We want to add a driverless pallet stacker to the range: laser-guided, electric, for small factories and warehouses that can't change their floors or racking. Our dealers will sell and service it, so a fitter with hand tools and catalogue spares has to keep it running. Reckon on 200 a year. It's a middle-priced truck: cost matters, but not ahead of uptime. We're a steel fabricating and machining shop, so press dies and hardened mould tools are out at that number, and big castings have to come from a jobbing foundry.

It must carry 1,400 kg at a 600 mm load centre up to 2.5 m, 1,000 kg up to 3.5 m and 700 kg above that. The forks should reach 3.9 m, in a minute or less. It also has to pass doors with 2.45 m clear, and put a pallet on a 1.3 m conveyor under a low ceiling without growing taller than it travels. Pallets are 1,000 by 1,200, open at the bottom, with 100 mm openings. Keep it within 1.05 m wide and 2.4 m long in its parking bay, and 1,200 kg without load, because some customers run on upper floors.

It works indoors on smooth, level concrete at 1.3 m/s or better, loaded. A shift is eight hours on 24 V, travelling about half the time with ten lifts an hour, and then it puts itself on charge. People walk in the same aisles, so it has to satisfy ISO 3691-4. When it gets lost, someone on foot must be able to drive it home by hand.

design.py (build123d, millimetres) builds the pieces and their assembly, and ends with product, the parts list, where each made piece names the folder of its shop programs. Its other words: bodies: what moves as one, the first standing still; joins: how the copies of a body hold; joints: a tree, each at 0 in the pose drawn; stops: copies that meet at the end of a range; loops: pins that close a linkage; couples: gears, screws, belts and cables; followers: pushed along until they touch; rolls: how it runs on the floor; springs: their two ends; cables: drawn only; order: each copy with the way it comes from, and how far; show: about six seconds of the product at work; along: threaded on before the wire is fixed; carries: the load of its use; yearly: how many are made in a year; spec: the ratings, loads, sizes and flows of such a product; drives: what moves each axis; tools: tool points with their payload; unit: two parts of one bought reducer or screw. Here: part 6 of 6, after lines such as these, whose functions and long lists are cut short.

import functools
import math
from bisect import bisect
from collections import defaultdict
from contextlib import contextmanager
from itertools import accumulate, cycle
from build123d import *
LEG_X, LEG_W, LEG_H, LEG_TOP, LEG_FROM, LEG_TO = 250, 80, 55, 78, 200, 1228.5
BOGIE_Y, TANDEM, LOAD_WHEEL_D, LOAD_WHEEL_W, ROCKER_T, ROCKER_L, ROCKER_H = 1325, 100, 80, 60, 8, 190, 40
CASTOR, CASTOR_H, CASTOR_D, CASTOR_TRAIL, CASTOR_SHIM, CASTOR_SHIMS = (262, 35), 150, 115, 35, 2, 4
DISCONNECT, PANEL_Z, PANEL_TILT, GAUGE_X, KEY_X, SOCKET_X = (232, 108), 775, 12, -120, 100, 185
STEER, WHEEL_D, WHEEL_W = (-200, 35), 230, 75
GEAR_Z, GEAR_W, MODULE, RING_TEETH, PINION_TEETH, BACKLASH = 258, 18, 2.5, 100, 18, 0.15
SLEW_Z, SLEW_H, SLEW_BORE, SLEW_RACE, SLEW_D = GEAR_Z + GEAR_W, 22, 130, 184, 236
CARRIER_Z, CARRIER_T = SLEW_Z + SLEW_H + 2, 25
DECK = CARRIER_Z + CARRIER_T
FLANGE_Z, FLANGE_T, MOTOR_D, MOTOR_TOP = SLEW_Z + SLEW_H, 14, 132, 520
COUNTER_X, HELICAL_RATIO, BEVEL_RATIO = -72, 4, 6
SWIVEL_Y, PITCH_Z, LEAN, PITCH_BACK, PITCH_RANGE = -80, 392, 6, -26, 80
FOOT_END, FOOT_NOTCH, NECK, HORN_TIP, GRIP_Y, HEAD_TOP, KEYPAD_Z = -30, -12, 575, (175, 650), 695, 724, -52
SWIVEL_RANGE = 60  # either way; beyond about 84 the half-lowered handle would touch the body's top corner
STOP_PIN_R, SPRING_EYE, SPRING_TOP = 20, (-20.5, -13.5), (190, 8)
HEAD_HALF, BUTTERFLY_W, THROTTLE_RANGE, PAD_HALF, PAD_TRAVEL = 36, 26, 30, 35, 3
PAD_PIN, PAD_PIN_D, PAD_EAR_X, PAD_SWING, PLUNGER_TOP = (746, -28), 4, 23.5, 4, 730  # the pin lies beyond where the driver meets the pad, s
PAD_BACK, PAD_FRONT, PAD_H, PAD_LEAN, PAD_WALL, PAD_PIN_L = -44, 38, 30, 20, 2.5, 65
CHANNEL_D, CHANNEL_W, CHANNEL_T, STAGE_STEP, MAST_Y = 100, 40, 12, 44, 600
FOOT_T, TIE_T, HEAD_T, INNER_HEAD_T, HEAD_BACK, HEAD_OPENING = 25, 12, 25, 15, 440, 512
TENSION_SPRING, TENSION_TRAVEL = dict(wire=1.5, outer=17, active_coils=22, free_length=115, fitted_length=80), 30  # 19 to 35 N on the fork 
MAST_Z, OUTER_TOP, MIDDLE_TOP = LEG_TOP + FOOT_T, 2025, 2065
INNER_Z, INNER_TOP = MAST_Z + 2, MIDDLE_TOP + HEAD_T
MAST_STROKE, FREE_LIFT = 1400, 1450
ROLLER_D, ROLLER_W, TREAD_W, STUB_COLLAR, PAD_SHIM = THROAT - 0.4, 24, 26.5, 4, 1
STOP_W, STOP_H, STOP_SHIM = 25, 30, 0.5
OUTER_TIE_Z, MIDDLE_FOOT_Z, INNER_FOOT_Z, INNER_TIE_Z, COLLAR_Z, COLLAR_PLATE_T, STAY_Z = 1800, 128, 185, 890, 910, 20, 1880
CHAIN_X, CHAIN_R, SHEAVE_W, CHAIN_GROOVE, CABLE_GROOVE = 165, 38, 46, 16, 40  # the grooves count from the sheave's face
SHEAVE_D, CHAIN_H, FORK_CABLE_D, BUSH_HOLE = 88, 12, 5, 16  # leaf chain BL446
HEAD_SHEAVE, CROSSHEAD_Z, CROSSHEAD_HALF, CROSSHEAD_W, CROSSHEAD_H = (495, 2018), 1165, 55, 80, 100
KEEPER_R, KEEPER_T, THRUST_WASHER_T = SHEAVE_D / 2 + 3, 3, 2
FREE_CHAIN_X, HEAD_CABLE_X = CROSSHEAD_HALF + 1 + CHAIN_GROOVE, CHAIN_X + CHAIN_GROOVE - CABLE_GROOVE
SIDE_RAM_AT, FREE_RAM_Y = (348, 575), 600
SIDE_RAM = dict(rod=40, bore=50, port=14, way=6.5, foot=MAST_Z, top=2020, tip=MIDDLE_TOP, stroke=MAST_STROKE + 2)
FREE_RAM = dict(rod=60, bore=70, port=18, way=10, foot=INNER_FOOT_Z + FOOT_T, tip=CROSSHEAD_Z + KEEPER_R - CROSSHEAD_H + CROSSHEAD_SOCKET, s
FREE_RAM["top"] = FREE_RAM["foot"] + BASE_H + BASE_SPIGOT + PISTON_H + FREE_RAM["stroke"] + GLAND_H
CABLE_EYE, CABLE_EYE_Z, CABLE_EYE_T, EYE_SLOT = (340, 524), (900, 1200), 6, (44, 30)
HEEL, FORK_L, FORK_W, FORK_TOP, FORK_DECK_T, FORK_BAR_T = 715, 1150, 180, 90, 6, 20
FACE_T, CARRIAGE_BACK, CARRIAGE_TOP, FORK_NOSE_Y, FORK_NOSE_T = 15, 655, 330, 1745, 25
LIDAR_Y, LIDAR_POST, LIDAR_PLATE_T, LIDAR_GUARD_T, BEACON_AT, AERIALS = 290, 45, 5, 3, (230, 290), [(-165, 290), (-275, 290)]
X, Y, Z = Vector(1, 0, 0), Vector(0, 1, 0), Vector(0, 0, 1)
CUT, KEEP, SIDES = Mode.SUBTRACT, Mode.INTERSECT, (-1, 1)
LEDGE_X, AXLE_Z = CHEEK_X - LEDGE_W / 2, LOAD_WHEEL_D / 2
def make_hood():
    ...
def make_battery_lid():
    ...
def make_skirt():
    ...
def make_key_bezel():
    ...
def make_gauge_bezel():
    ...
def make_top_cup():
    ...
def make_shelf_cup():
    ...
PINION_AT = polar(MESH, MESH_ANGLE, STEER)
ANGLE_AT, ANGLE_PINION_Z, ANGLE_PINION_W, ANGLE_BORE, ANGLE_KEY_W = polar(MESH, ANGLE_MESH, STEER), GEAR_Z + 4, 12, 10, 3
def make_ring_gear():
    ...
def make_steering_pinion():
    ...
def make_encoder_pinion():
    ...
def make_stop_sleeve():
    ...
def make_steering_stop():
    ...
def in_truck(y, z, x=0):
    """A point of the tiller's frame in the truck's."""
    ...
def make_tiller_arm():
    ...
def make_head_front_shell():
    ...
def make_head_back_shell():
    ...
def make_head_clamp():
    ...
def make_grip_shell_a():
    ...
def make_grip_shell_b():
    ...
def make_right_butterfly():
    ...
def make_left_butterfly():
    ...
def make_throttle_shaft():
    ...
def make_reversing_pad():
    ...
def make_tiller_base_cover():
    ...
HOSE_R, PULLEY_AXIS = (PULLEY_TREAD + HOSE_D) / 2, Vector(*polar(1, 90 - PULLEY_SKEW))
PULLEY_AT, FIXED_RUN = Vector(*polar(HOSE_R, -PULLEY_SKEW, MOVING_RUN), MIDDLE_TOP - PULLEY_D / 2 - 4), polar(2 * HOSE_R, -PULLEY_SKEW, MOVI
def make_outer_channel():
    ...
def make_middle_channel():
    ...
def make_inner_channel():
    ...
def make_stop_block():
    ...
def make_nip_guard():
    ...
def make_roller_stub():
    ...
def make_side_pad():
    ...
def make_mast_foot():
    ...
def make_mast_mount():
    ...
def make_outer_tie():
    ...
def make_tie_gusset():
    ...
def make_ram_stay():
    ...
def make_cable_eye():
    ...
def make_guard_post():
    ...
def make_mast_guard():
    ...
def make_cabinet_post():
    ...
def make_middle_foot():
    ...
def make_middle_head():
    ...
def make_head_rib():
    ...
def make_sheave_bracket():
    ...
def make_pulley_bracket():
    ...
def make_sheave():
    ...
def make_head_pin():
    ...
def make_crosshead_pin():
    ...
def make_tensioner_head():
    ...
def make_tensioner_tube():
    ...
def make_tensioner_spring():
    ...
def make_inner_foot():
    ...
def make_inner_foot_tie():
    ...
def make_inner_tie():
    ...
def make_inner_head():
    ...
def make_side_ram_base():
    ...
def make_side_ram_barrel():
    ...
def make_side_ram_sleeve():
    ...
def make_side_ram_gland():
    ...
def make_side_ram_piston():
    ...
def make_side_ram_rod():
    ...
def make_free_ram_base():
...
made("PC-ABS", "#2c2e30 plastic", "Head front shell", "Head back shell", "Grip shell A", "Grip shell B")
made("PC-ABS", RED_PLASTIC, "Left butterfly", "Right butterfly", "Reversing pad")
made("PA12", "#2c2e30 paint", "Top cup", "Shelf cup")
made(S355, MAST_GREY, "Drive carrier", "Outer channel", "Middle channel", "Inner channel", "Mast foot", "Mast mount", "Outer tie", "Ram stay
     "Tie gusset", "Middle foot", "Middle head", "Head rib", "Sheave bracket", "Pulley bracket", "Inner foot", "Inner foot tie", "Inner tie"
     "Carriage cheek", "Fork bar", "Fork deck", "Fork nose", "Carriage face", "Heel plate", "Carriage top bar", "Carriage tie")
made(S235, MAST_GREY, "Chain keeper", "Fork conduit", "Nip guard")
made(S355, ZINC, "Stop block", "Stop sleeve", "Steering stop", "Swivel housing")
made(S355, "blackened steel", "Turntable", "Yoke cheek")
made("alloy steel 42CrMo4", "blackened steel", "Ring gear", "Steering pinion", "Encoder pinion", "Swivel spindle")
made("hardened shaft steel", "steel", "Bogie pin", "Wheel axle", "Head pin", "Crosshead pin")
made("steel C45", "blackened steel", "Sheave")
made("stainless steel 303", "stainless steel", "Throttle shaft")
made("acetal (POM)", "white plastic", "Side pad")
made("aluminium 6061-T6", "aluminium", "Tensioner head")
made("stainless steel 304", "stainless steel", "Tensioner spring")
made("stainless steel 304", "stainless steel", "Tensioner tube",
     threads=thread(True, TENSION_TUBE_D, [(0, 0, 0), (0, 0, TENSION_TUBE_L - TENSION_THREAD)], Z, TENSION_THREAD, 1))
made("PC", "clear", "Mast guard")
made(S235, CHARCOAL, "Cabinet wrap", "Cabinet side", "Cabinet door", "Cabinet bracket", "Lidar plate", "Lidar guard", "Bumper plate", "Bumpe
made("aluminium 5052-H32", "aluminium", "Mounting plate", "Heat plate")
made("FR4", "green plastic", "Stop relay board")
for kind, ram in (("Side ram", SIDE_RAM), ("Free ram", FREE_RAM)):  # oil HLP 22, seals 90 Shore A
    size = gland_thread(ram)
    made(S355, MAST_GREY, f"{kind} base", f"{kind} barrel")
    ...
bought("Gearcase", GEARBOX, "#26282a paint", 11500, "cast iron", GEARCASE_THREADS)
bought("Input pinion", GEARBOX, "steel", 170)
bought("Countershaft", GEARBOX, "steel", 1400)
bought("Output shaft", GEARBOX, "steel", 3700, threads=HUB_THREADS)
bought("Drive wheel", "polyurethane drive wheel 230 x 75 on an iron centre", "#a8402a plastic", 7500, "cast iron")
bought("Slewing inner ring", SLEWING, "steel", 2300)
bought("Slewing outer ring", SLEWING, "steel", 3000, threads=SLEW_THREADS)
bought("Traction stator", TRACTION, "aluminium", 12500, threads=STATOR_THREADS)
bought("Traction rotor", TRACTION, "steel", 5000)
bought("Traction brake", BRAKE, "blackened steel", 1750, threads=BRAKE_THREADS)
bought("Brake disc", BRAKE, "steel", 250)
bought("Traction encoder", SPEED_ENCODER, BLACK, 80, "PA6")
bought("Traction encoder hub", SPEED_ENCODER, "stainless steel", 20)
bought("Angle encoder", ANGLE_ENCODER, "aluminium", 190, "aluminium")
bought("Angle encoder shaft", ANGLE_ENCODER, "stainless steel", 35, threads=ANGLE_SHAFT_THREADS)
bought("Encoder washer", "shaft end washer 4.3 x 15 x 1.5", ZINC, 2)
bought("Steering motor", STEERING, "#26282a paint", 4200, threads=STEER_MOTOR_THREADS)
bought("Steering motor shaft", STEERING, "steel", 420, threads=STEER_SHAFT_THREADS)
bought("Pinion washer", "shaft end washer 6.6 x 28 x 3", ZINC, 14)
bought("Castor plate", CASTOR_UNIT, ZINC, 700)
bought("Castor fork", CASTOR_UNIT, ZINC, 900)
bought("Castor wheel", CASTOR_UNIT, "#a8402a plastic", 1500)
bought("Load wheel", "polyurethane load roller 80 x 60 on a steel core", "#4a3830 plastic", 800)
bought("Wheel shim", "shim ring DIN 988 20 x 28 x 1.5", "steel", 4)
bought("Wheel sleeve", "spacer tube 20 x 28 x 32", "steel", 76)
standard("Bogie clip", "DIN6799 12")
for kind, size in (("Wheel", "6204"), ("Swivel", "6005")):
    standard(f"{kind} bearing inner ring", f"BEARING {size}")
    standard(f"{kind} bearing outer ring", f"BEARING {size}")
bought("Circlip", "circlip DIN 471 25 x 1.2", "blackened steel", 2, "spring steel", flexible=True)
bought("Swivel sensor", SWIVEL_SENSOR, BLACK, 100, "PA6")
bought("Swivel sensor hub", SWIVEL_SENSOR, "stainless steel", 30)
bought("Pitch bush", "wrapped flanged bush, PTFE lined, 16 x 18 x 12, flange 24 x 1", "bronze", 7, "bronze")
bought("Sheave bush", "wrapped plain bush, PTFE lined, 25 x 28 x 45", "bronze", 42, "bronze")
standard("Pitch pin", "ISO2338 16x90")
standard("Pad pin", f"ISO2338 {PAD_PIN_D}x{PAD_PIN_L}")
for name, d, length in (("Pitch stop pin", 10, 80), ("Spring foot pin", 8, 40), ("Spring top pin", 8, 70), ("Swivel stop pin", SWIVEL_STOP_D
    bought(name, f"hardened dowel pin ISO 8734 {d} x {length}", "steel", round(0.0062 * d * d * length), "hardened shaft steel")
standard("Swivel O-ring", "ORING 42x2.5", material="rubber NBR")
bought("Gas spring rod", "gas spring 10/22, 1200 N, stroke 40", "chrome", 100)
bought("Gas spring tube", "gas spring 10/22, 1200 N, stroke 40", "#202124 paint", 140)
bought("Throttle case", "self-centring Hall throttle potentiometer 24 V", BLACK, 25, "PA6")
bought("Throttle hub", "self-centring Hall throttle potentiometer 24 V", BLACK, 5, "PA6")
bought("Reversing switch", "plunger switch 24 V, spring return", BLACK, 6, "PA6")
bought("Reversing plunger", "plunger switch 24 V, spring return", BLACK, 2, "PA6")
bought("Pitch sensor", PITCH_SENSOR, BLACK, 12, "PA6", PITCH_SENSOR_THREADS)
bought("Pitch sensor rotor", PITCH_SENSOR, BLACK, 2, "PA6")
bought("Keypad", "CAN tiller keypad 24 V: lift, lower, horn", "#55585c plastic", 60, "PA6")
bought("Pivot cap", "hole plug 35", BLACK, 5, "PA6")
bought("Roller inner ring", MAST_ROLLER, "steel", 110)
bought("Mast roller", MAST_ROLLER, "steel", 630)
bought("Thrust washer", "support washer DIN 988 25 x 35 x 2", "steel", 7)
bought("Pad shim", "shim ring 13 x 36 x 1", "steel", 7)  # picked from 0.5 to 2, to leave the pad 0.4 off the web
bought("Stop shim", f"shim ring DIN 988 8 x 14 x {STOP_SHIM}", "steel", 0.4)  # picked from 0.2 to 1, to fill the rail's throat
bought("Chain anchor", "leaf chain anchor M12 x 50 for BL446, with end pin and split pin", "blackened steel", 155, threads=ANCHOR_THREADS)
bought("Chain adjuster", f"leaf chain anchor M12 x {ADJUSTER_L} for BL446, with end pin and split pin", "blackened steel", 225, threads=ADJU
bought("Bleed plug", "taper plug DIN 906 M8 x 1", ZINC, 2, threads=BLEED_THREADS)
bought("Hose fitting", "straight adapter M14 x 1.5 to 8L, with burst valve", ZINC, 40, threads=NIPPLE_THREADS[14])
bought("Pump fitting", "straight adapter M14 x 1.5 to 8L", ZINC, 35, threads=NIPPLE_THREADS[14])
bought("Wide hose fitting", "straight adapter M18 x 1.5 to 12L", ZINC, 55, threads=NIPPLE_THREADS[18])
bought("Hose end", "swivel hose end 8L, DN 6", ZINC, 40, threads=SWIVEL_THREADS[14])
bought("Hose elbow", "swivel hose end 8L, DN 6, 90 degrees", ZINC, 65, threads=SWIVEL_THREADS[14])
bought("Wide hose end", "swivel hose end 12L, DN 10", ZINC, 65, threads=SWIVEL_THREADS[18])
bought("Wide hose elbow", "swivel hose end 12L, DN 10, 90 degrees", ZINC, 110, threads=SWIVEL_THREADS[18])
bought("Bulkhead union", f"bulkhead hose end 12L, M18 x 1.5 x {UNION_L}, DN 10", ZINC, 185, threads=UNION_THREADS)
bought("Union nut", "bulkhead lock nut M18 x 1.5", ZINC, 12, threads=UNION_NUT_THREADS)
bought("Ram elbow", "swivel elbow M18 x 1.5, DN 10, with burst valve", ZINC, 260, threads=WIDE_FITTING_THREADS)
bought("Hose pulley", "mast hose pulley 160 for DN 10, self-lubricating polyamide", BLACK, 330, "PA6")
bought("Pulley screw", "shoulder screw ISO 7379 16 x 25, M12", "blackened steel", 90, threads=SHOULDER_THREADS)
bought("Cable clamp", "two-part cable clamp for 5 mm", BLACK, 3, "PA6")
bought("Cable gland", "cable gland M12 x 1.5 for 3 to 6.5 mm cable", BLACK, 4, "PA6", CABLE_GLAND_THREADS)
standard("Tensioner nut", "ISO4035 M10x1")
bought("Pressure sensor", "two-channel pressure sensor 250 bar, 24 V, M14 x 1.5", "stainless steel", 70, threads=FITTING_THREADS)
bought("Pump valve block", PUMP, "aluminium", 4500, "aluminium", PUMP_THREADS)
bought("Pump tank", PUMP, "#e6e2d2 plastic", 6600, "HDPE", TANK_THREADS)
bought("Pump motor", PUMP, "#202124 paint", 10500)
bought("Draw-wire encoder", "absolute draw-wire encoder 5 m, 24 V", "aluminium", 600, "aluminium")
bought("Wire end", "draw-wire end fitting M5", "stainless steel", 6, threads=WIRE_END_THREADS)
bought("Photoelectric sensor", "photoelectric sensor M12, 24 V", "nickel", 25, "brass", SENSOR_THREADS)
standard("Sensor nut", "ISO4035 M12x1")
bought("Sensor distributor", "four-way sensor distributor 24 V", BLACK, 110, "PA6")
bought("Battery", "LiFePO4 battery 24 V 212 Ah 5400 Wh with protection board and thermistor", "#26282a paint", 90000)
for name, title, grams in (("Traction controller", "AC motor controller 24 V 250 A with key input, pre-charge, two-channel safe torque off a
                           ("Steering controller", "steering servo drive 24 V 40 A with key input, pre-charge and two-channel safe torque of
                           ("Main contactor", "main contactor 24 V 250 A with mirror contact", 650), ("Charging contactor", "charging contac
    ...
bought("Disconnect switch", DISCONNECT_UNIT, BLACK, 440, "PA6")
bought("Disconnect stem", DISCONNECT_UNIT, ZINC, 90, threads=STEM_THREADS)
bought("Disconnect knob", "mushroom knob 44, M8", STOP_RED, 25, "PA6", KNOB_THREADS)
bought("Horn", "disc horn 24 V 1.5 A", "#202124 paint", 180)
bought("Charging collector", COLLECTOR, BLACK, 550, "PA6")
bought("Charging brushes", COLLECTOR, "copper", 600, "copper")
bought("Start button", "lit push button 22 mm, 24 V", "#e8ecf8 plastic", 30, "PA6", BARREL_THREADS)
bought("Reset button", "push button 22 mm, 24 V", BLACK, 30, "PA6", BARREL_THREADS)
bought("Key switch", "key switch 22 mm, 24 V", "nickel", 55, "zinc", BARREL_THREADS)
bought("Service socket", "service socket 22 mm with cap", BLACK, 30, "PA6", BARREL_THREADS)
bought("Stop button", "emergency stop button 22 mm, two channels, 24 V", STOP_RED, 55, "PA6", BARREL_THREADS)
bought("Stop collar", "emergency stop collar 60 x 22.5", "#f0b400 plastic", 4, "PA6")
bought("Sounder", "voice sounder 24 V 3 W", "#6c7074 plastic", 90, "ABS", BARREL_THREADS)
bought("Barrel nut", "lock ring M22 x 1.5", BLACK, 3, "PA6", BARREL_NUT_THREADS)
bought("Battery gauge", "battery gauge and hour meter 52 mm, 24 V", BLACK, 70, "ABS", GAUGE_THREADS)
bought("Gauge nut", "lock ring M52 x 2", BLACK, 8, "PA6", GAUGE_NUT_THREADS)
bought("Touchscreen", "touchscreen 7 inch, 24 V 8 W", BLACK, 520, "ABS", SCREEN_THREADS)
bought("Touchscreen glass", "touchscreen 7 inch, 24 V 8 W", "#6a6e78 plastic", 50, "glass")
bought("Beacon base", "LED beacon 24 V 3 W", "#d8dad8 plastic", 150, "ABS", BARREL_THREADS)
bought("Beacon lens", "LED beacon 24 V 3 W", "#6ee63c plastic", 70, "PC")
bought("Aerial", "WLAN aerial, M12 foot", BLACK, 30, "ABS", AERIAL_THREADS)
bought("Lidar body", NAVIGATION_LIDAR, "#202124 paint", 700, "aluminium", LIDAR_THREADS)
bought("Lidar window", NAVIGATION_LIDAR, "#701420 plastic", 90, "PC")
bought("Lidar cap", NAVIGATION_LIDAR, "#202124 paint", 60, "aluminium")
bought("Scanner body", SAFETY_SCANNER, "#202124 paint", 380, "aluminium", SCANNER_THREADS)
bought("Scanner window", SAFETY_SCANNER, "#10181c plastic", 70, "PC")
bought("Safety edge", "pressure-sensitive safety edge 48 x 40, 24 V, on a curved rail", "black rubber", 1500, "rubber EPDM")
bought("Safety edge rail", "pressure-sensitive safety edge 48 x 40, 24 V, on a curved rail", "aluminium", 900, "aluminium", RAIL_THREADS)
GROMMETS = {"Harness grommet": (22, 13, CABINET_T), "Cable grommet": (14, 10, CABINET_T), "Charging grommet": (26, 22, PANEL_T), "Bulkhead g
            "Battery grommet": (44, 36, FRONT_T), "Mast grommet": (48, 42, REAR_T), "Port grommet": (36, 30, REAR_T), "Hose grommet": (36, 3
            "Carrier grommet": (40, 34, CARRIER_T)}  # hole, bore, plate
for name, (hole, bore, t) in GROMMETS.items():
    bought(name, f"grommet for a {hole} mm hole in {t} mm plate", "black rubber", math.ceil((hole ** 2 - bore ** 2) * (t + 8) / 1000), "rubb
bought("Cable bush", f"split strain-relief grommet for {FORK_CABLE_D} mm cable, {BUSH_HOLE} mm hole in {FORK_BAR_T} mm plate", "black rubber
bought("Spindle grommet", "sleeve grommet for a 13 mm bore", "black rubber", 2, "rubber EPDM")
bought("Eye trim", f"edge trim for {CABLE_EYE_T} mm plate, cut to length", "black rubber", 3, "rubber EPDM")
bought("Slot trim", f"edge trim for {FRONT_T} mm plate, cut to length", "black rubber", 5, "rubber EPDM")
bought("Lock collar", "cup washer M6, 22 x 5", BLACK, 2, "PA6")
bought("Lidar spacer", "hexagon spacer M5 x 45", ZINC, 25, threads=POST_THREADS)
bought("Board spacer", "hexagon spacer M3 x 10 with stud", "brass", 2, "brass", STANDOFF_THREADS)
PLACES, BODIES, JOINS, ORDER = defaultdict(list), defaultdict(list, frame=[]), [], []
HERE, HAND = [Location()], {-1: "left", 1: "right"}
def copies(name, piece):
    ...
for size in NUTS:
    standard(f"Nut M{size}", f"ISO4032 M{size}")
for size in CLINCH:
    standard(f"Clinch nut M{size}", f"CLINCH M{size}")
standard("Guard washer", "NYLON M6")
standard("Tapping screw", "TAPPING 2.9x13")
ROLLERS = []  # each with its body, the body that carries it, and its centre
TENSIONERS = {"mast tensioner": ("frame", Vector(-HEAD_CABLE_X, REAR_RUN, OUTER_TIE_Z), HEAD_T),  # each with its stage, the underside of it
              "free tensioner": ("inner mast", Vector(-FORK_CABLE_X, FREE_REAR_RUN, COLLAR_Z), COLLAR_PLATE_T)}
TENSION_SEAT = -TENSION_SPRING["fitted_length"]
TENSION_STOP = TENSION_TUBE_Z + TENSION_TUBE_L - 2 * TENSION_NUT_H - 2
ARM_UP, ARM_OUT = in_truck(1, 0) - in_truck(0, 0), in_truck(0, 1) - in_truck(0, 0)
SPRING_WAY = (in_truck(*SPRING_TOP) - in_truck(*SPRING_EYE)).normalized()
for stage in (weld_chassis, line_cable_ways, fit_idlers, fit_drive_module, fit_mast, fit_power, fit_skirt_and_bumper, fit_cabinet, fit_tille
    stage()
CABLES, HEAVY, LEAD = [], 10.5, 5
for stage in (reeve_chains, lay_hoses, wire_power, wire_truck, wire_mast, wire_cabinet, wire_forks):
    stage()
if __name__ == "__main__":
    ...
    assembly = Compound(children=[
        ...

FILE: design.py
        *copies("Cap screw M4x30", make_cap_screw(4, 30)),  # Cap screw M4x30
        *copies("Steering motor", make_steering_motor()),  # Steering motor
        *copies("Steering motor shaft", make_steering_motor_shaft()),  # Steering motor shaft
        *copies("Cap screw M6x35", make_cap_screw(6, 35)),  # Cap screw M6x35
        *copies("Steering pinion", make_steering_pinion()),  # Steering pinion
        *copies("Pinion washer", make_ring(28, 6.6, 3)),  # Pinion washer
        *copies("Cap screw M6x18", make_cap_screw(6, 18)),  # Cap screw M6x18
        *copies("Angle encoder", make_angle_encoder()),  # Angle encoder
        *copies("Angle encoder shaft", make_angle_encoder_shaft()),  # Angle encoder shaft
        *copies("Encoder pinion", make_encoder_pinion()),  # Encoder pinion
        *copies("Encoder washer", make_ring(15, 4.3, 1.5)),  # Encoder washer
        *copies("Slewing inner ring", make_slewing_inner_ring()),  # Slewing inner ring
        *copies("Slewing outer ring", make_slewing_outer_ring()),  # Slewing outer ring
        *copies("Cap screw M10x45", make_cap_screw(10, 45)),  # Cap screw M10x45
        *copies("Gearcase", make_gearcase()),  # Gearcase
        *copies("Input pinion", make_input_pinion()),  # Input pinion
        *copies("Countershaft", make_countershaft()),  # Countershaft
        *copies("Output shaft", make_output_shaft()),  # Output shaft
        *copies("Drive wheel", make_drive_wheel()),  # Drive wheel
        *copies("Cap screw M12x30", make_cap_screw(12, 30)),  # Cap screw M12x30
        *copies("Ring gear", make_ring_gear()),  # Ring gear
        *copies("Traction stator", make_traction_stator()),  # Traction stator
        *copies("Traction rotor", make_traction_rotor()),  # Traction rotor
        *copies("Traction brake", make_traction_brake()),  # Traction brake
        *copies("Brake disc", make_brake_disc()),  # Brake disc
        *copies("Cap screw M6x50", make_cap_screw(6, 50)),  # Cap screw M6x50
        *copies("Traction encoder", make_traction_encoder()),  # Traction encoder
        *copies("Traction encoder hub", make_encoder_hub(*TRACTION_HUB)),  # Traction encoder hub
        *copies("Cap screw M3x25", make_cap_screw(3, 25)),  # Cap screw M3x25
        *copies("Cap screw M8x70", make_cap_screw(8, 70)),  # Cap screw M8x70
        *copies("Stop sleeve", make_stop_sleeve()),  # Stop sleeve
        *copies("Cap screw M8x100", make_cap_screw(8, 100)),  # Cap screw M8x100
        *copies("Steering stop", make_steering_stop()),  # Steering stop
        *copies("Cap screw M10x50", make_cap_screw(10, 50)),  # Cap screw M10x50
        *copies("Cap screw M12x45", make_cap_screw(12, 45)),  # Cap screw M12x45
        *copies("Mast foot", make_mast_foot()),  # Mast foot
        *copies("Outer channel", make_outer_channel()),  # Outer channel
        *copies("Outer tie", make_outer_tie()),  # Outer tie
        *copies("Tie gusset", make_tie_gusset()),  # Tie gusset
        *copies("Mast mount", make_mast_mount()),  # Mast mount
        *copies("Guard post", make_guard_post()),  # Guard post
        *copies("Cabinet post", make_cabinet_post()),  # Cabinet post
        *copies("Cable eye", make_cable_eye()),  # Cable eye
        *copies("Eye trim", make_edge_trim(*EYE_SLOT, CABLE_EYE_T)),  # Eye trim
        *copies("Ram stay", make_ram_stay()),  # Ram stay
        *copies("Side ram base", make_side_ram_base()),  # Side ram base
        *copies("Side ram barrel", make_side_ram_barrel()),  # Side ram barrel
        *copies("Side ram sleeve", make_side_ram_sleeve()),  # Side ram sleeve
        *copies("Side ram rod", make_side_ram_rod()),  # Side ram rod
        *copies("Side ram piston", make_side_ram_piston()),  # Side ram piston
        *copies("Cap screw M12x35", make_cap_screw(12, 35)),  # Cap screw M12x35
        *copies("Side ram gland", make_side_ram_gland()),  # Side ram gland
        *copies("Side ram O-ring", make_o_ring(SIDE_RAM["bore"] - 4, 2.5)),  # Side ram O-ring
        *copies("Side ram rod seal", make_rod_seal(SIDE_RAM)),  # Side ram rod seal
        *copies("Side ram wiper", make_wiper(SIDE_RAM)),  # Side ram wiper
        *copies("Bleed plug", make_bleed_plug()),  # Bleed plug
        *copies("Hose fitting", make_hose_fitting(SIDE_RAM)),  # Hose fitting
        *copies("Draw-wire encoder", make_draw_wire_encoder()),  # Draw-wire encoder
        *copies("Cap screw M5x12", make_cap_screw(5, 12)),  # Cap screw M5x12
        *copies("Middle foot", make_middle_foot()),  # Middle foot
        *copies("Middle channel", make_middle_channel()),  # Middle channel
        *copies("Middle head", make_middle_head()),  # Middle head
        *copies("Head rib", make_head_rib()),  # Head rib
        *copies("Sheave bracket", make_sheave_bracket()),  # Sheave bracket
        *copies("Pulley bracket", make_pulley_bracket()),  # Pulley bracket
        *copies("Roller stub", make_roller_stub()),  # Roller stub
        *copies("Roller inner ring", make_roller_inner_ring()),  # Roller inner ring
        *copies("Mast roller", make_mast_roller()),  # Mast roller
        *copies("Pad shim", make_ring(36, 13, PAD_SHIM)),  # Pad shim
        *copies("Side pad", make_side_pad()),  # Side pad
        *copies("Inner foot", make_inner_foot()),  # Inner foot
        *copies("Inner channel", make_inner_channel()),  # Inner channel
        *copies("Inner foot tie", make_inner_foot_tie()),  # Inner foot tie
        *copies("Inner tie", make_inner_tie()),  # Inner tie
        *copies("Inner head", make_inner_head()),  # Inner head
        *copies("Chain anchor", make_chain_end(ANCHOR_THREADS)),  # Chain anchor
        *copies("Nut M12", make_nut(12)),  # Nut M12
        *copies("Stop block", make_stop_block()),  # Stop block
        *copies("Stop shim", make_ring(14, 8, STOP_SHIM)),  # Stop shim
        *copies("Countersunk screw M8x25", make_countersunk_screw(8, 25)),  # Countersunk screw M8x25
        *copies("Carriage face", make_carriage_face()),  # Carriage face
        *copies("Carriage cheek", make_carriage_cheek()),  # Carriage cheek
        *copies("Fork bar", make_fork_bar()),  # Fork bar
        *copies("Heel plate", make_heel_plate()),  # Heel plate
        *copies("Fork deck", make_fork_deck()),  # Fork deck
        *copies("Fork nose", make_fork_nose()),  # Fork nose
        *copies("Fork conduit", make_fork_conduit()),  # Fork conduit
        *copies("Carriage top bar", make_carriage_top_bar()),  # Carriage top bar
        *copies("Carriage tie", make_carriage_tie()),  # Carriage tie
        *copies("Photoelectric sensor", make_photoelectric_sensor()),  # Photoelectric sensor
        *copies("Sensor nut", make_nut(12, THIN_NUTS)),  # Sensor nut
        *copies("Sensor distributor", make_sensor_distributor()),  # Sensor distributor
        *copies("Cap screw M4x12", make_cap_screw(4, 12)),  # Cap screw M4x12
        *copies("Wire end", make_wire_end()),  # Wire end
        *copies("Cable bush", make_grommet(BUSH_HOLE, FORK_CABLE_D, FORK_BAR_T)),  # Cable bush
        *copies("Free ram base", make_free_ram_base()),  # Free ram base
        *copies("Free ram barrel", make_free_ram_barrel()),  # Free ram barrel
        *copies("Free ram sleeve", make_free_ram_sleeve()),  # Free ram sleeve
        *copies("Free ram rod", make_free_ram_rod()),  # Free ram rod
        *copies("Free ram piston", make_free_ram_piston()),  # Free ram piston
        *copies("Free ram gland", make_free_ram_gland()),  # Free ram gland
        *copies("Free ram O-ring", make_o_ring(FREE_RAM["bore"] - 4, 2.5)),  # Free ram O-ring
        *copies("Free ram rod seal", make_rod_seal(FREE_RAM)),  # Free ram rod seal
        *copies("Free ram wiper", make_wiper(FREE_RAM)),  # Free ram wiper
        *copies("Ram collar", make_ram_collar()),  # Ram collar
        *copies("Crosshead", make_crosshead()),  # Crosshead
        *copies("Crosshead pin", make_crosshead_pin()),  # Crosshead pin
        *copies("Sheave", make_sheave()),  # Sheave
        *copies("Sheave bush", make_ring(28, 25.06, 45)),  # Sheave bush
        *copies("Thrust washer", make_ring(35, 25, THRUST_WASHER_T)),  # Thrust washer
        *copies("Chain keeper", make_chain_keeper()),  # Chain keeper
        *copies("Cap screw M6x12", make_cap_screw(6, 12)),  # Cap screw M6x12
        *copies("Cap screw M10x25", make_cap_screw(10, 25)),  # Cap screw M10x25
        *copies("Chain adjuster", make_chain_end(ADJUSTER_THREADS)),  # Chain adjuster
        *copies("Tensioner head", make_tensioner_head()),  # Tensioner head
        *copies("Cable gland", make_cable_gland()),  # Cable gland
        *copies("Tensioner tube", make_tensioner_tube()),  # Tensioner tube
        *copies("Tensioner spring", make_tensioner_spring()),  # Tensioner spring
        *copies("Tensioner nut", make_nut(10, THIN_NUTS)),  # Tensioner nut
        *copies("Ram elbow", make_ram_elbow()),  # Ram elbow
        *copies("Cable clamp", make_cable_clamp()),  # Cable clamp
        *copies("Head pin", make_head_pin()),  # Head pin
        *copies("Hose pulley", make_hose_pulley()),  # Hose pulley
        *copies("Pulley screw", make_pulley_screw()),  # Pulley screw
        *copies("Bulkhead union", make_bulkhead_union()),  # Bulkhead union
        *copies("Union nut", make_union_nut()),  # Union nut
        *copies("Nip guard", make_nip_guard()),  # Nip guard
        *copies("Button screw M5x25", make_button_screw(5, 25)),  # Button screw M5x25
        *copies("Cap screw M16x40", make_cap_screw(16, 40)),  # Cap screw M16x40
        *copies("Mast guard", make_mast_guard()),  # Mast guard
        *copies("Guard washer", make_ring(*WASHERS[6])),  # Guard washer
        *copies("Button screw M6x16", make_button_screw(6, 16)),  # Button screw M6x16
        *copies("Pump valve block", make_pump_valve_block()),  # Pump valve block
        *copies("Pump tank", make_pump_tank()),  # Pump tank
        *copies("Pump motor", make_pump_motor()),  # Pump motor
        *copies("Cap screw M6x70", make_cap_screw(6, 70)),  # Cap screw M6x70
        *copies("Wide hose fitting", make_hose_fitting(FREE_RAM)),  # Wide hose fitting
        *copies("Pump fitting", make_hose_fitting(SIDE_RAM)),  # Pump fitting
        *copies("Hose end", make_hose_end(SIDE_RAM)),  # Hose end
        *copies("Hose elbow", make_hose_elbow(SIDE_RAM)),  # Hose elbow
        *copies("Wide hose end", make_hose_end(FREE_RAM)),  # Wide hose end
        *copies("Wide hose elbow", make_hose_elbow(FREE_RAM)),  # Wide hose elbow
        *copies("Pressure sensor", make_pressure_sensor()),  # Pressure sensor
        *copies("Heat plate", make_heat_plate()),  # Heat plate
        *copies("Traction controller", make_flanged_unit("Traction controller")),  # Traction controller
        *copies("Cap screw M5x10", make_cap_screw(5, 10)),  # Cap screw M5x10
        *copies("Steering controller", make_flanged_unit("Steering controller")),  # Steering controller
        *copies("Main contactor", make_flanged_unit("Main contactor")),  # Main contactor
        *copies("Charging contactor", make_flanged_unit("Charging contactor")),  # Charging contactor
        *copies("Main fuses", make_flanged_unit("Main fuses")),  # Main fuses
        *copies("Drive fuses", make_flanged_unit("Drive fuses")),  # Drive fuses
        *copies("Minus bar", make_flanged_unit("Minus bar")),  # Minus bar
        *copies("Input module", make_flanged_unit("Input module")),  # Input module
        *copies("Cap screw M6x14", make_cap_screw(6, 14)),  # Cap screw M6x14
        *copies("Disconnect switch", make_disconnect_switch()),  # Disconnect switch
        *copies("Disconnect stem", make_disconnect_stem()),  # Disconnect stem
        *copies("Horn", make_horn()),  # Horn
        *copies("Cap screw M6x10", make_cap_screw(6, 10)),  # Cap screw M6x10
        *copies("Battery", make_battery()),  # Battery
        *copies("Cap screw M10x20", make_cap_screw(10, 20)),  # Cap screw M10x20
        *copies("Button screw M10x20", make_button_screw(10, 20)),  # Button screw M10x20
        *copies("Charging collector", make_charging_collector()),  # Charging collector
        *copies("Charging brushes", make_charging_brushes()),  # Charging brushes
        *copies("Cap screw M6x16", make_cap_screw(6, 16)),  # Cap screw M6x16
        *copies("Charging box", make_charging_box()),  # Charging box
        *copies("Button screw M6x10", make_button_screw(6, 10)),  # Button screw M6x10
        *copies("Skirt", make_skirt()),  # Skirt
        *copies("Cap screw M8x25", make_cap_screw(8, 25)),  # Cap screw M8x25
        *copies("Cap screw M8x20", make_cap_screw(8, 20)),  # Cap screw M8x20
        *copies("Bumper plate", make_bumper_plate()),  # Bumper plate
        *copies("Bumper wall", make_bumper_wall()),  # Bumper wall
        *copies("Bumper side", make_bumper_side()),  # Bumper side
        *copies("Bumper shim", make_bumper_shim()),  # Bumper shim
        *copies("Scanner roof", make_scanner_roof()),  # Scanner roof
        *copies("Scanner body", make_scanner_body()),  # Scanner body
        *copies("Scanner window", make_scanner_window()),  # Scanner window
        *copies("Safety edge", make_safety_edge()),  # Safety edge
        *copies("Safety edge rail", make_safety_edge_rail()),  # Safety edge rail
        *copies("Button screw M5x12", make_button_screw(5, 12)),  # Button screw M5x12
        *copies("Button screw M10x16", make_button_screw(10, 16)),  # Button screw M10x16
        *copies("Cabinet wrap", make_cabinet_wrap()),  # Cabinet wrap
        *copies("Clinch nut M5", make_clinch_nut(5)),  # Clinch nut M5
        *copies("Cabinet side", make_cabinet_side()),  # Cabinet side
        *copies("Cabinet bracket", make_cabinet_bracket()),  # Cabinet bracket
        *copies("Mounting plate", make_mounting_plate()),  # Mounting plate
        *copies("Navigation computer", make_flanged_unit("Navigation computer")),  # Navigation computer
        *copies("Cap screw M4x8", make_cap_screw(4, 8)),  # Cap screw M4x8
        *copies("Safety controller", make_flanged_unit("Safety controller")),  # Safety controller
        *copies("Network switch", make_flanged_unit("Network switch")),  # Network switch
        *copies("Converter", make_flanged_unit("Converter")),  # Converter
        *copies("Board spacer", make_spacer(5.5, BOARD_STANDOFF, STANDOFF_THREADS)),  # Board spacer
        *copies("Stop relay board", make_stop_relay_board()),  # Stop relay board
        *copies("Cap screw M3x6", make_cap_screw(3, 6)),  # Cap screw M3x6
        *copies("Cap screw M10x30", make_cap_screw(10, 30)),  # Cap screw M10x30
        *copies("Harness grommet", make_grommet(*GROMMETS["Harness grommet"])),  # Harness grommet
        *copies("Cable grommet", make_grommet(*GROMMETS["Cable grommet"])),  # Cable grommet
        *copies("Stop collar", make_ring(60, 22.5, 1.5)),  # Stop collar
        *copies("Stop button", make_stop_button()),  # Stop button
        *copies("Barrel nut", make_ring(30, 22, 5)),  # Barrel nut
        *copies("Sounder", make_sounder()),  # Sounder
        *copies("Beacon base", make_beacon_base()),  # Beacon base
        *copies("Beacon lens", make_beacon_lens()),  # Beacon lens
        *copies("Aerial", make_aerial()),  # Aerial
        *copies("Lidar plate", make_lidar_plate()),  # Lidar plate
        *copies("Lidar body", make_lidar_body()),  # Lidar body
        *copies("Lidar window", make_lidar_window()),  # Lidar window
        *copies("Lidar cap", make_lidar_cap()),  # Lidar cap
        *copies("Lidar spacer", make_spacer(10, LIDAR_POST, POST_THREADS)),  # Lidar spacer
        *copies("Lidar guard", make_lidar_guard()),  # Lidar guard
        *copies("Button screw M5x8", make_button_screw(5, 8)),  # Button screw M5x8
        *copies("Cabinet door", make_cabinet_door()),  # Cabinet door
        *copies("Lock collar", make_lock_collar()),  # Lock collar
        *copies("Touchscreen", make_touchscreen()),  # Touchscreen
        *copies("Touchscreen glass", make_touchscreen_glass()),  # Touchscreen glass
        *copies("Nut M4", make_nut(4)),  # Nut M4
        *copies("Key switch", make_key_switch()),  # Key switch
        *copies("Start button", make_push_button()),  # Start button
        *copies("Reset button", make_push_button()),  # Reset button
        *copies("Gas spring rod", make_gas_spring_rod()),  # Gas spring rod
        *copies("Gas spring tube", make_gas_spring_tube()),  # Gas spring tube
        *copies("Pitch sensor", make_pitch_sensor()),  # Pitch sensor
        *copies("Pitch sensor rotor", make_pitch_sensor_rotor()),  # Pitch sensor rotor
        *copies("Countersunk screw M3x16", make_countersunk_screw(3, 16)),  # Countersunk screw M3x16
        *copies("Spring foot pin", make_dowel(8, 40)),  # Spring foot pin
        *copies("Tiller base cover", make_tiller_base_cover()),  # Tiller base cover
        *copies("Hood", make_hood()),  # Hood
        *copies("Key bezel", make_key_bezel()),  # Key bezel
        *copies("Gauge bezel", make_gauge_bezel()),  # Gauge bezel
        *copies("Top cup", make_top_cup()),  # Top cup
        *copies("Shelf cup", make_shelf_cup()),  # Shelf cup
        *copies("Service socket", make_service_socket()),  # Service socket
        *copies("Battery gauge", make_battery_gauge()),  # Battery gauge
        *copies("Gauge nut", make_ring(62, 52, 6)),  # Gauge nut
        *copies("Washer M6", make_ring(*WASHERS[6])),  # Washer M6
        *copies("Button screw M6x12", make_button_screw(6, 12)),  # Button screw M6x12
        *copies("Disconnect knob", make_disconnect_knob()),  # Disconnect knob
        *copies("Battery lid", make_battery_lid()),  # Battery lid
        *copies("Tiller arm", make_tiller_arm()),  # Tiller arm
        *copies("Pitch pin", make_dowel(16, 90)),  # Pitch pin
        *copies("Spring top pin", make_dowel(8, 70)),  # Spring top pin
        *copies("Pitch stop pin", make_dowel(10, 80)),  # Pitch stop pin
        *copies("Pivot cap", make_pivot_cap()),  # Pivot cap
        *copies("Head back shell", make_head_back_shell()),  # Head back shell
        *copies("Head clamp", make_head_clamp()),  # Head clamp
        *copies("Cap screw M5x16", make_cap_screw(5, 16)),  # Cap screw M5x16
        *copies("Reversing switch", make_reversing_switch()),  # Reversing switch
        *copies("Reversing plunger", make_reversing_plunger()),  # Reversing plunger
        *copies("Head front shell", make_head_front_shell()),  # Head front shell
        *copies("Tapping screw", make_tapping_screw(2.9, 13)),  # Tapping screw
        *copies("Throttle case", make_throttle_case()),  # Throttle case
        *copies("Throttle hub", make_throttle_hub()),  # Throttle hub
        *copies("Throttle shaft", make_throttle_shaft()),  # Throttle shaft
        *copies("Left butterfly", make_left_butterfly()),  # Left butterfly

        *copies("Cap screw M3x8", make_cap_screw(3, 8)),  # Cap screw M3x8
        *copies("Right butterfly", make_right_butterfly()),  # Right butterfly
        *copies("Keypad", make_keypad()),  # Keypad
        *copies("Reversing pad", make_reversing_pad()),  # Reversing pad
        *copies("Pad pin", make_dowel(PAD_PIN_D, PAD_PIN_L)),  # Pad pin
        *copies("Grip shell A", make_grip_shell_a()),  # Grip shell A
        *copies("Grip shell B", make_grip_shell_b()),  # Grip shell B
    ])


def hinge(name, on, spot, axis, moves=None, **more):
    return {"name": name, "type": "hinge", "on": on, "moves": moves or name, "at": list(Vector(spot)), "axis": list(axis), **more}


def slide(name, on, spot, axis, travel, moves=None, **more):
    return {**hinge(name, on, spot, axis, moves), "type": "slide", "range": travel, **more}


def stop(joint, value, a, b):
    return {"joint": joint, "at": value, "between": [a, b]}


def lifted(joint, height):
    """A lift's joint, with the wheels that its chains and hose turn."""
    sheave, pulleys = ("head", {"hose pulley": HOSE_R}) if joint == "mast lift" else ("crosshead", {})
    wheels = pulleys | {f"{HAND[s]} {sheave} sheave": CHAIN_R for s in SIDES}
    return {joint: height} | {name: round(math.degrees(height / r)) for name, r in wheels.items()}


LOAD_WHEELS = [(f"{HAND[s]} load wheel {'AB'[k]}", f"{HAND[s]} bogie", (s * LEG_X, BOGIE_Y + (k - 0.5) * TANDEM, AXLE_Z)) for s in SIDES for k in (0, 1)]
BOGIE_SWING, PAYLOAD = 5.6, 1400

product = {
    "name": "Laser-guided pallet stacker",
    "yearly": 200,
    "pieces": PIECES,
    "bodies": BODIES,
    "joins": JOINS,
    "joints": [
        hinge("steering", "frame", (*STEER, SLEW_Z + SLEW_H / 2), Z, "drive unit", range=[-90, 90]),
        hinge("steering pinion", "frame", (*PINION_AT, DECK), Z),
        hinge("encoder pinion", "frame", (*ANGLE_AT, CARRIER_Z), Z),
        hinge("traction", "drive unit", (*STEER, WHEEL_Z), -X, "drive wheel"),
        hinge("countershaft", "drive unit", (STEER[0] + COUNTER_X, STEER[1], INPUT_Z), Z),
        hinge("traction rotor", "drive unit", (*STEER, MOTOR_TOP), Z),
        slide("mast lift", "frame", (0, MAST_Y, MIDDLE_TOP), Z, [0, MAST_STROKE], "middle mast"),
        slide("inner mast", "middle mast", (0, MAST_Y, INNER_TOP), Z, [0, MAST_STROKE]),
        slide("free lift", "inner mast", (0, FREE_RAM_Y, CROSSHEAD_Z), Z, [0, FREE_RAM["stroke"]], "free ram"),
        slide("carriage", "inner mast", (0, MAST_Y, CARRIAGE_TOP), Z, [0, FREE_LIFT]),
        *[hinge(f"{HAND[s]} head sheave", "middle mast", (s * CHAIN_X, *HEAD_SHEAVE), X) for s in SIDES],
        *[hinge(f"{HAND[s]} crosshead sheave", "free ram", (s * FREE_CHAIN_X, FREE_RAM_Y, CROSSHEAD_Z), X) for s in SIDES],
        hinge("hose pulley", "middle mast", PULLEY_AT, PULLEY_AXIS),
        *[slide(name, on, spot, Z, [t - TENSION_STOP, TENSION_TRAVEL], holds_by="load") for name, (on, spot, t) in TENSIONERS.items()],  # the fork cable holds them against their springs
        *[hinge(name, on, spot, X) for name, on, spot in ROLLERS],
        hinge("tiller swivel", "frame", (0, SWIVEL_Y, DECK), Z, "tiller base", range=[-SWIVEL_RANGE, SWIVEL_RANGE], holds_by=["Swivel O-ring-1", "Swivel housing-1"]),
        hinge("tiller pitch", "tiller base", (0, SWIVEL_Y, PITCH_Z), X, "tiller arm", range=[0, PITCH_RANGE], holds_by="hand"),  # the gas spring lifts it back to its stop
        hinge("gas spring foot", "tiller base", in_truck(*SPRING_EYE), X, "gas spring rod"),
        slide("gas spring", "gas spring rod", in_truck(*SPRING_EYE) + SPRING_WAY * 116, SPRING_WAY, [-38, 2], "gas spring tube"),
        hinge("throttle", "tiller arm", in_truck(GRIP_Y, 0), X, range=[-THROTTLE_RANGE, THROTTLE_RANGE], holds_by="hand"),
        hinge("reversing pad", "tiller arm", in_truck(*PAD_PIN), X, range=[0, PAD_SWING], holds_by="hand"),  # the switch's spring lifts it back on to its heel
        slide("reversing plunger", "tiller arm", in_truck(HEAD_TOP, 0), ARM_UP, [-PAD_TRAVEL, 0]),
        slide("disconnect", "frame", (*DISCONNECT, KNOB_Z), Z, [-KNOB_STROKE, 0], holds_by=["Disconnect stem-1", "Disconnect switch-1"]),
        slide("charging brushes", "frame", (sum(BRUSH_X) / 2, COLLECTOR_Y, COLLECTOR_Z), Z, [0, BRUSH_STROKE], holds_by="load"),
        hinge("castor swivel", "frame", (*CASTOR, CASTOR_H - 18), Z, "castor fork"),
        hinge("castor wheel", "castor fork", (CASTOR[0], CASTOR[1] + CASTOR_TRAIL, CASTOR_D / 2), X),
        *[hinge(f"{HAND[s]} bogie", "frame", (s * LEG_X, BOGIE_Y, AXLE_Z), X, range=[-BOGIE_SWING, BOGIE_SWING], holds_by="load") for s in SIDES],  # the floor sets them
        *[hinge(name, on, spot, X) for name, on, spot in LOAD_WHEELS]],
    "stops": [
        stop("mast lift", 0, "Middle channel-1", "Mast foot-1"), stop("inner mast", 0, "Inner head-1", "Middle head-1"),
        stop("free lift", 0, "Free ram piston-1", "Free ram base-1"), stop("free lift", FREE_RAM["stroke"], "Free ram piston-1", "Free ram gland-1"),
        stop("mast tensioner", TENSION_TRAVEL, "Tensioner head-2", "Outer tie-1"), stop("mast tensioner", HEAD_T - TENSION_STOP, "Tensioner nut-3", "Outer tie-1"),
        stop("free tensioner", TENSION_TRAVEL, "Tensioner head-1", "Ram collar-1"), stop("free tensioner", COLLAR_PLATE_T - TENSION_STOP, "Tensioner nut-1", "Ram collar-1"),
        *[stop("tiller swivel", SWIVEL_RANGE * s, "Turntable-1", "Swivel stop pin-1") for s in SIDES],
        *[stop("tiller pitch", value, "Pitch stop pin-1", "Yoke cheek-1") for value in (0, PITCH_RANGE)],
        *[stop("throttle", THROTTLE_RANGE * s, "Throttle hub-1", "Throttle case-1") for s in SIDES],
        stop("reversing pad", 0, "Reversing pad-1", "Head back shell-1"), stop("reversing pad", PAD_SWING, "Reversing pad-1", "Head front shell-1"),
        *[stop("disconnect", value, "Disconnect stem-1", "Disconnect switch-1") for value in (0, -KNOB_STROKE)],
        *[stop("charging brushes", value, "Charging brushes-1", "Charging collector-1") for value in (0, BRUSH_STROKE)]],
    "springs": [{"copy": f"Tensioner spring-{k}", "from": [name, list(spot + Z * TENSION_SEAT)], "to": [on, list(spot)]} for k, (name, (on, spot, _)) in enumerate(reversed(TENSIONERS.items()), 1)],
    "followers": [{"joint": "reversing plunger", "between": ["Reversing plunger-1", "Reversing pad-1"], "toward": 1}],
    "loops": [{"between": ["gas spring tube", "tiller arm"], "at": list(in_truck(*SPRING_TOP)), "axis": list(X)}],
    "couples": [
        {"follows": "steering pinion", "drive": "steering", "ratio": -RING_TEETH / PINION_TEETH, "between": ["Steering pinion-1", "Ring gear-1"]},
        {"follows": "encoder pinion", "drive": "steering", "ratio": -RING_TEETH / PINION_TEETH, "between": ["Encoder pinion-1", "Ring gear-1"]},
        {"follows": "countershaft", "drive": "traction", "ratio": BEVEL_RATIO, "between": ["Countershaft-1", "Output shaft-1"], "unit": True},
        {"follows": "traction rotor", "drive": "countershaft", "ratio": -HELICAL_RATIO, "between": ["Input pinion-1", "Countershaft-1"], "unit": True},
        {"follows": "inner mast", "drive": "mast lift", "ratio": 1, "cable": True},
        {"follows": "carriage", "drive": "free lift", "ratio": 2, "cable": True}],
    "drives": [
        {"joint": "traction", "by": ["Traction stator-1", "Traction rotor-1"], "rated": 105, "peak": 300, "speed": 750, "brake": True},
        {"joint": "steering", "by": ["Steering motor-1", "Steering motor shaft-1"], "rated": 115, "peak": 250, "speed": 65},
        # One pump feeds all three rams with 7.6 l/min; rated at 150 bar, peak at the relief valve's 170. With the rated load the free ram needs 116 bar and so goes first,
        # the side rams 148; they are listed as two drives
        {"joint": "free lift", "by": ["Free ram barrel-1", "Free ram rod-1"], "rated": 42400, "peak": 48000, "speed": 45},
        {"joint": "mast lift", "by": ["Side ram barrel-1", "Side ram rod-1"], "rated": 37700, "peak": 42700, "speed": 50}],  # two rams together
    # Capacity at 600 mm: 1400 kg up to 2500 mm, 1000 kg up to 3500 mm, 700 kg above. The safety controller weighs the load by the pressure sensor and reads the height from
    # the draw wire: it stops the lift at 110 % of this chart, and the lowering when the pressure falls under that of the empty carriage (slack chains).
    "tools": [{"on": "Fork deck-1", "at": [0, HEEL + 600, FORK_TOP], "payload_kg": PAYLOAD}],
    "rolls": {"along": list(Y), "driven_by": "traction",
              "wheels": [["traction", "Drive wheel-1"], ["castor wheel", "Castor wheel-1"], *[[name, f"Load wheel-{k + 1}"] for k, (name, _, _) in enumerate(LOAD_WHEELS)]]},
    "carries": [{"on": ["Fork deck-1", "Fork deck-2"], "newtons": round(PAYLOAD * 9.81)}],
    # Supply rails. Power leads are single cores; signal leads are multi-core and carry their own returns. All plus current passes the disconnect switch.
    # 24 V power, 300 A fused, 250 A rated, 35 mm2: battery, disconnect switch, main fuses, main contactor, drive fuses; back by the minus bar. The truck creeps while it lifts,
    #   so that traction (229 A peak) and pump never draw their full currents together.
    #   Traction, 160 A fused, 80 A rated: three 25 mm2 phases from the traction controller, which also has the brake's output and takes the encoder's second output.
    #   Steering, 30 A fused, 4 mm2, 10 A rated: motor and absolute encoder by one hybrid lead from the steering controller.
    #   Pump motor, 200 A fused, 160 A rated: through its own start contactor, and straight back to the battery.
    # 24 V charging, 125 A fused, 25 mm2, 100 A: collector, charging contactor, main fuses, disconnect switch. The brushes are dead until the truck has docked.
    # 24 V control, three circuits of 10 A, 4 mm2, back by the minus bar: one to the input module; one up the right harness to the converter (8 A), which feeds
    #   computer, switch, safety controller and stop relay board; and one to the key inputs of both controllers. This keeps their logic and odometry alive through
    #   every stop, and pre-charges their 30 mF through 10 ohm. The main contactor closes a second later, at 90 % of the battery's voltage, on 215 A at most.
    #   Computer: touchscreen, sounders, through the switch the lidar and the aerials, and by the drive bus (CAN, right harness) traction controller,
    #   steering controller and input module.
    #   Safety controller: both stop buttons, the door's key and buttons, the beacon, by the fork cable the fork-tip and pallet sensors, and by the safety bus
    #   (CANopen Safety, right harness) the input module.
    #   Input module: scanners, safety edge, tiller keypad (throttle, reversing switch), swivel, pitch and pressure sensors, draw-wire encoder, battery data, gauge,
    #   key, socket, the main contactor's mirror contact, and the traction and angle encoders. By these two the safety controller switches the scanners' fields
    #   and limits the speed for the fork height and the wheel's angle (ISO 3691-4). The module's outputs: horn, start contactor, lowering valve and charging contactor.
    # 24 V stop circuit, 5 A fused, 3.5 A, category 3: three outputs of the safety controller each hold a relay of the board, and each relay has its own leads.
    #   K1: safe torque off, channel A, of both controllers, and the plus of the brake's coil. K2: their channel B, which also holds the coil's return, and the
    #   module's supply for start contactor and lowering valve. Either alone stops the drives and lets the brake fall in. K3: the main contactor's coil.
    #   A scanner ramps the truck down and then drops K1 and K2; a stop button, the edge or a fault drops all three. The relays' break contacts carry only the
    #   controller's test pulses, inside the cabinet. They, the mirror contact and the drives' own check of A against B bar a restart after a weld or a short.
    "cables": CABLES,
    "order": ORDER,
    "show": [
        {"move": {"traction": 300}, "seconds": 1},
        {"move": lifted("free lift", FREE_RAM["stroke"]), "seconds": 1.5},
        {"move": lifted("mast lift", 900), "seconds": 1.5},
        {"move": lifted("mast lift", 0), "seconds": 1},
        {"move": lifted("free lift", 100) | {"steering": 60}, "seconds": 1},
        {"move": {"steering": 0, "traction": 0, "tiller pitch": 45}, "seconds": 1}],
    "spec": {"grams": 1030000,
             "volts": 24, "run_hours": 8},
}
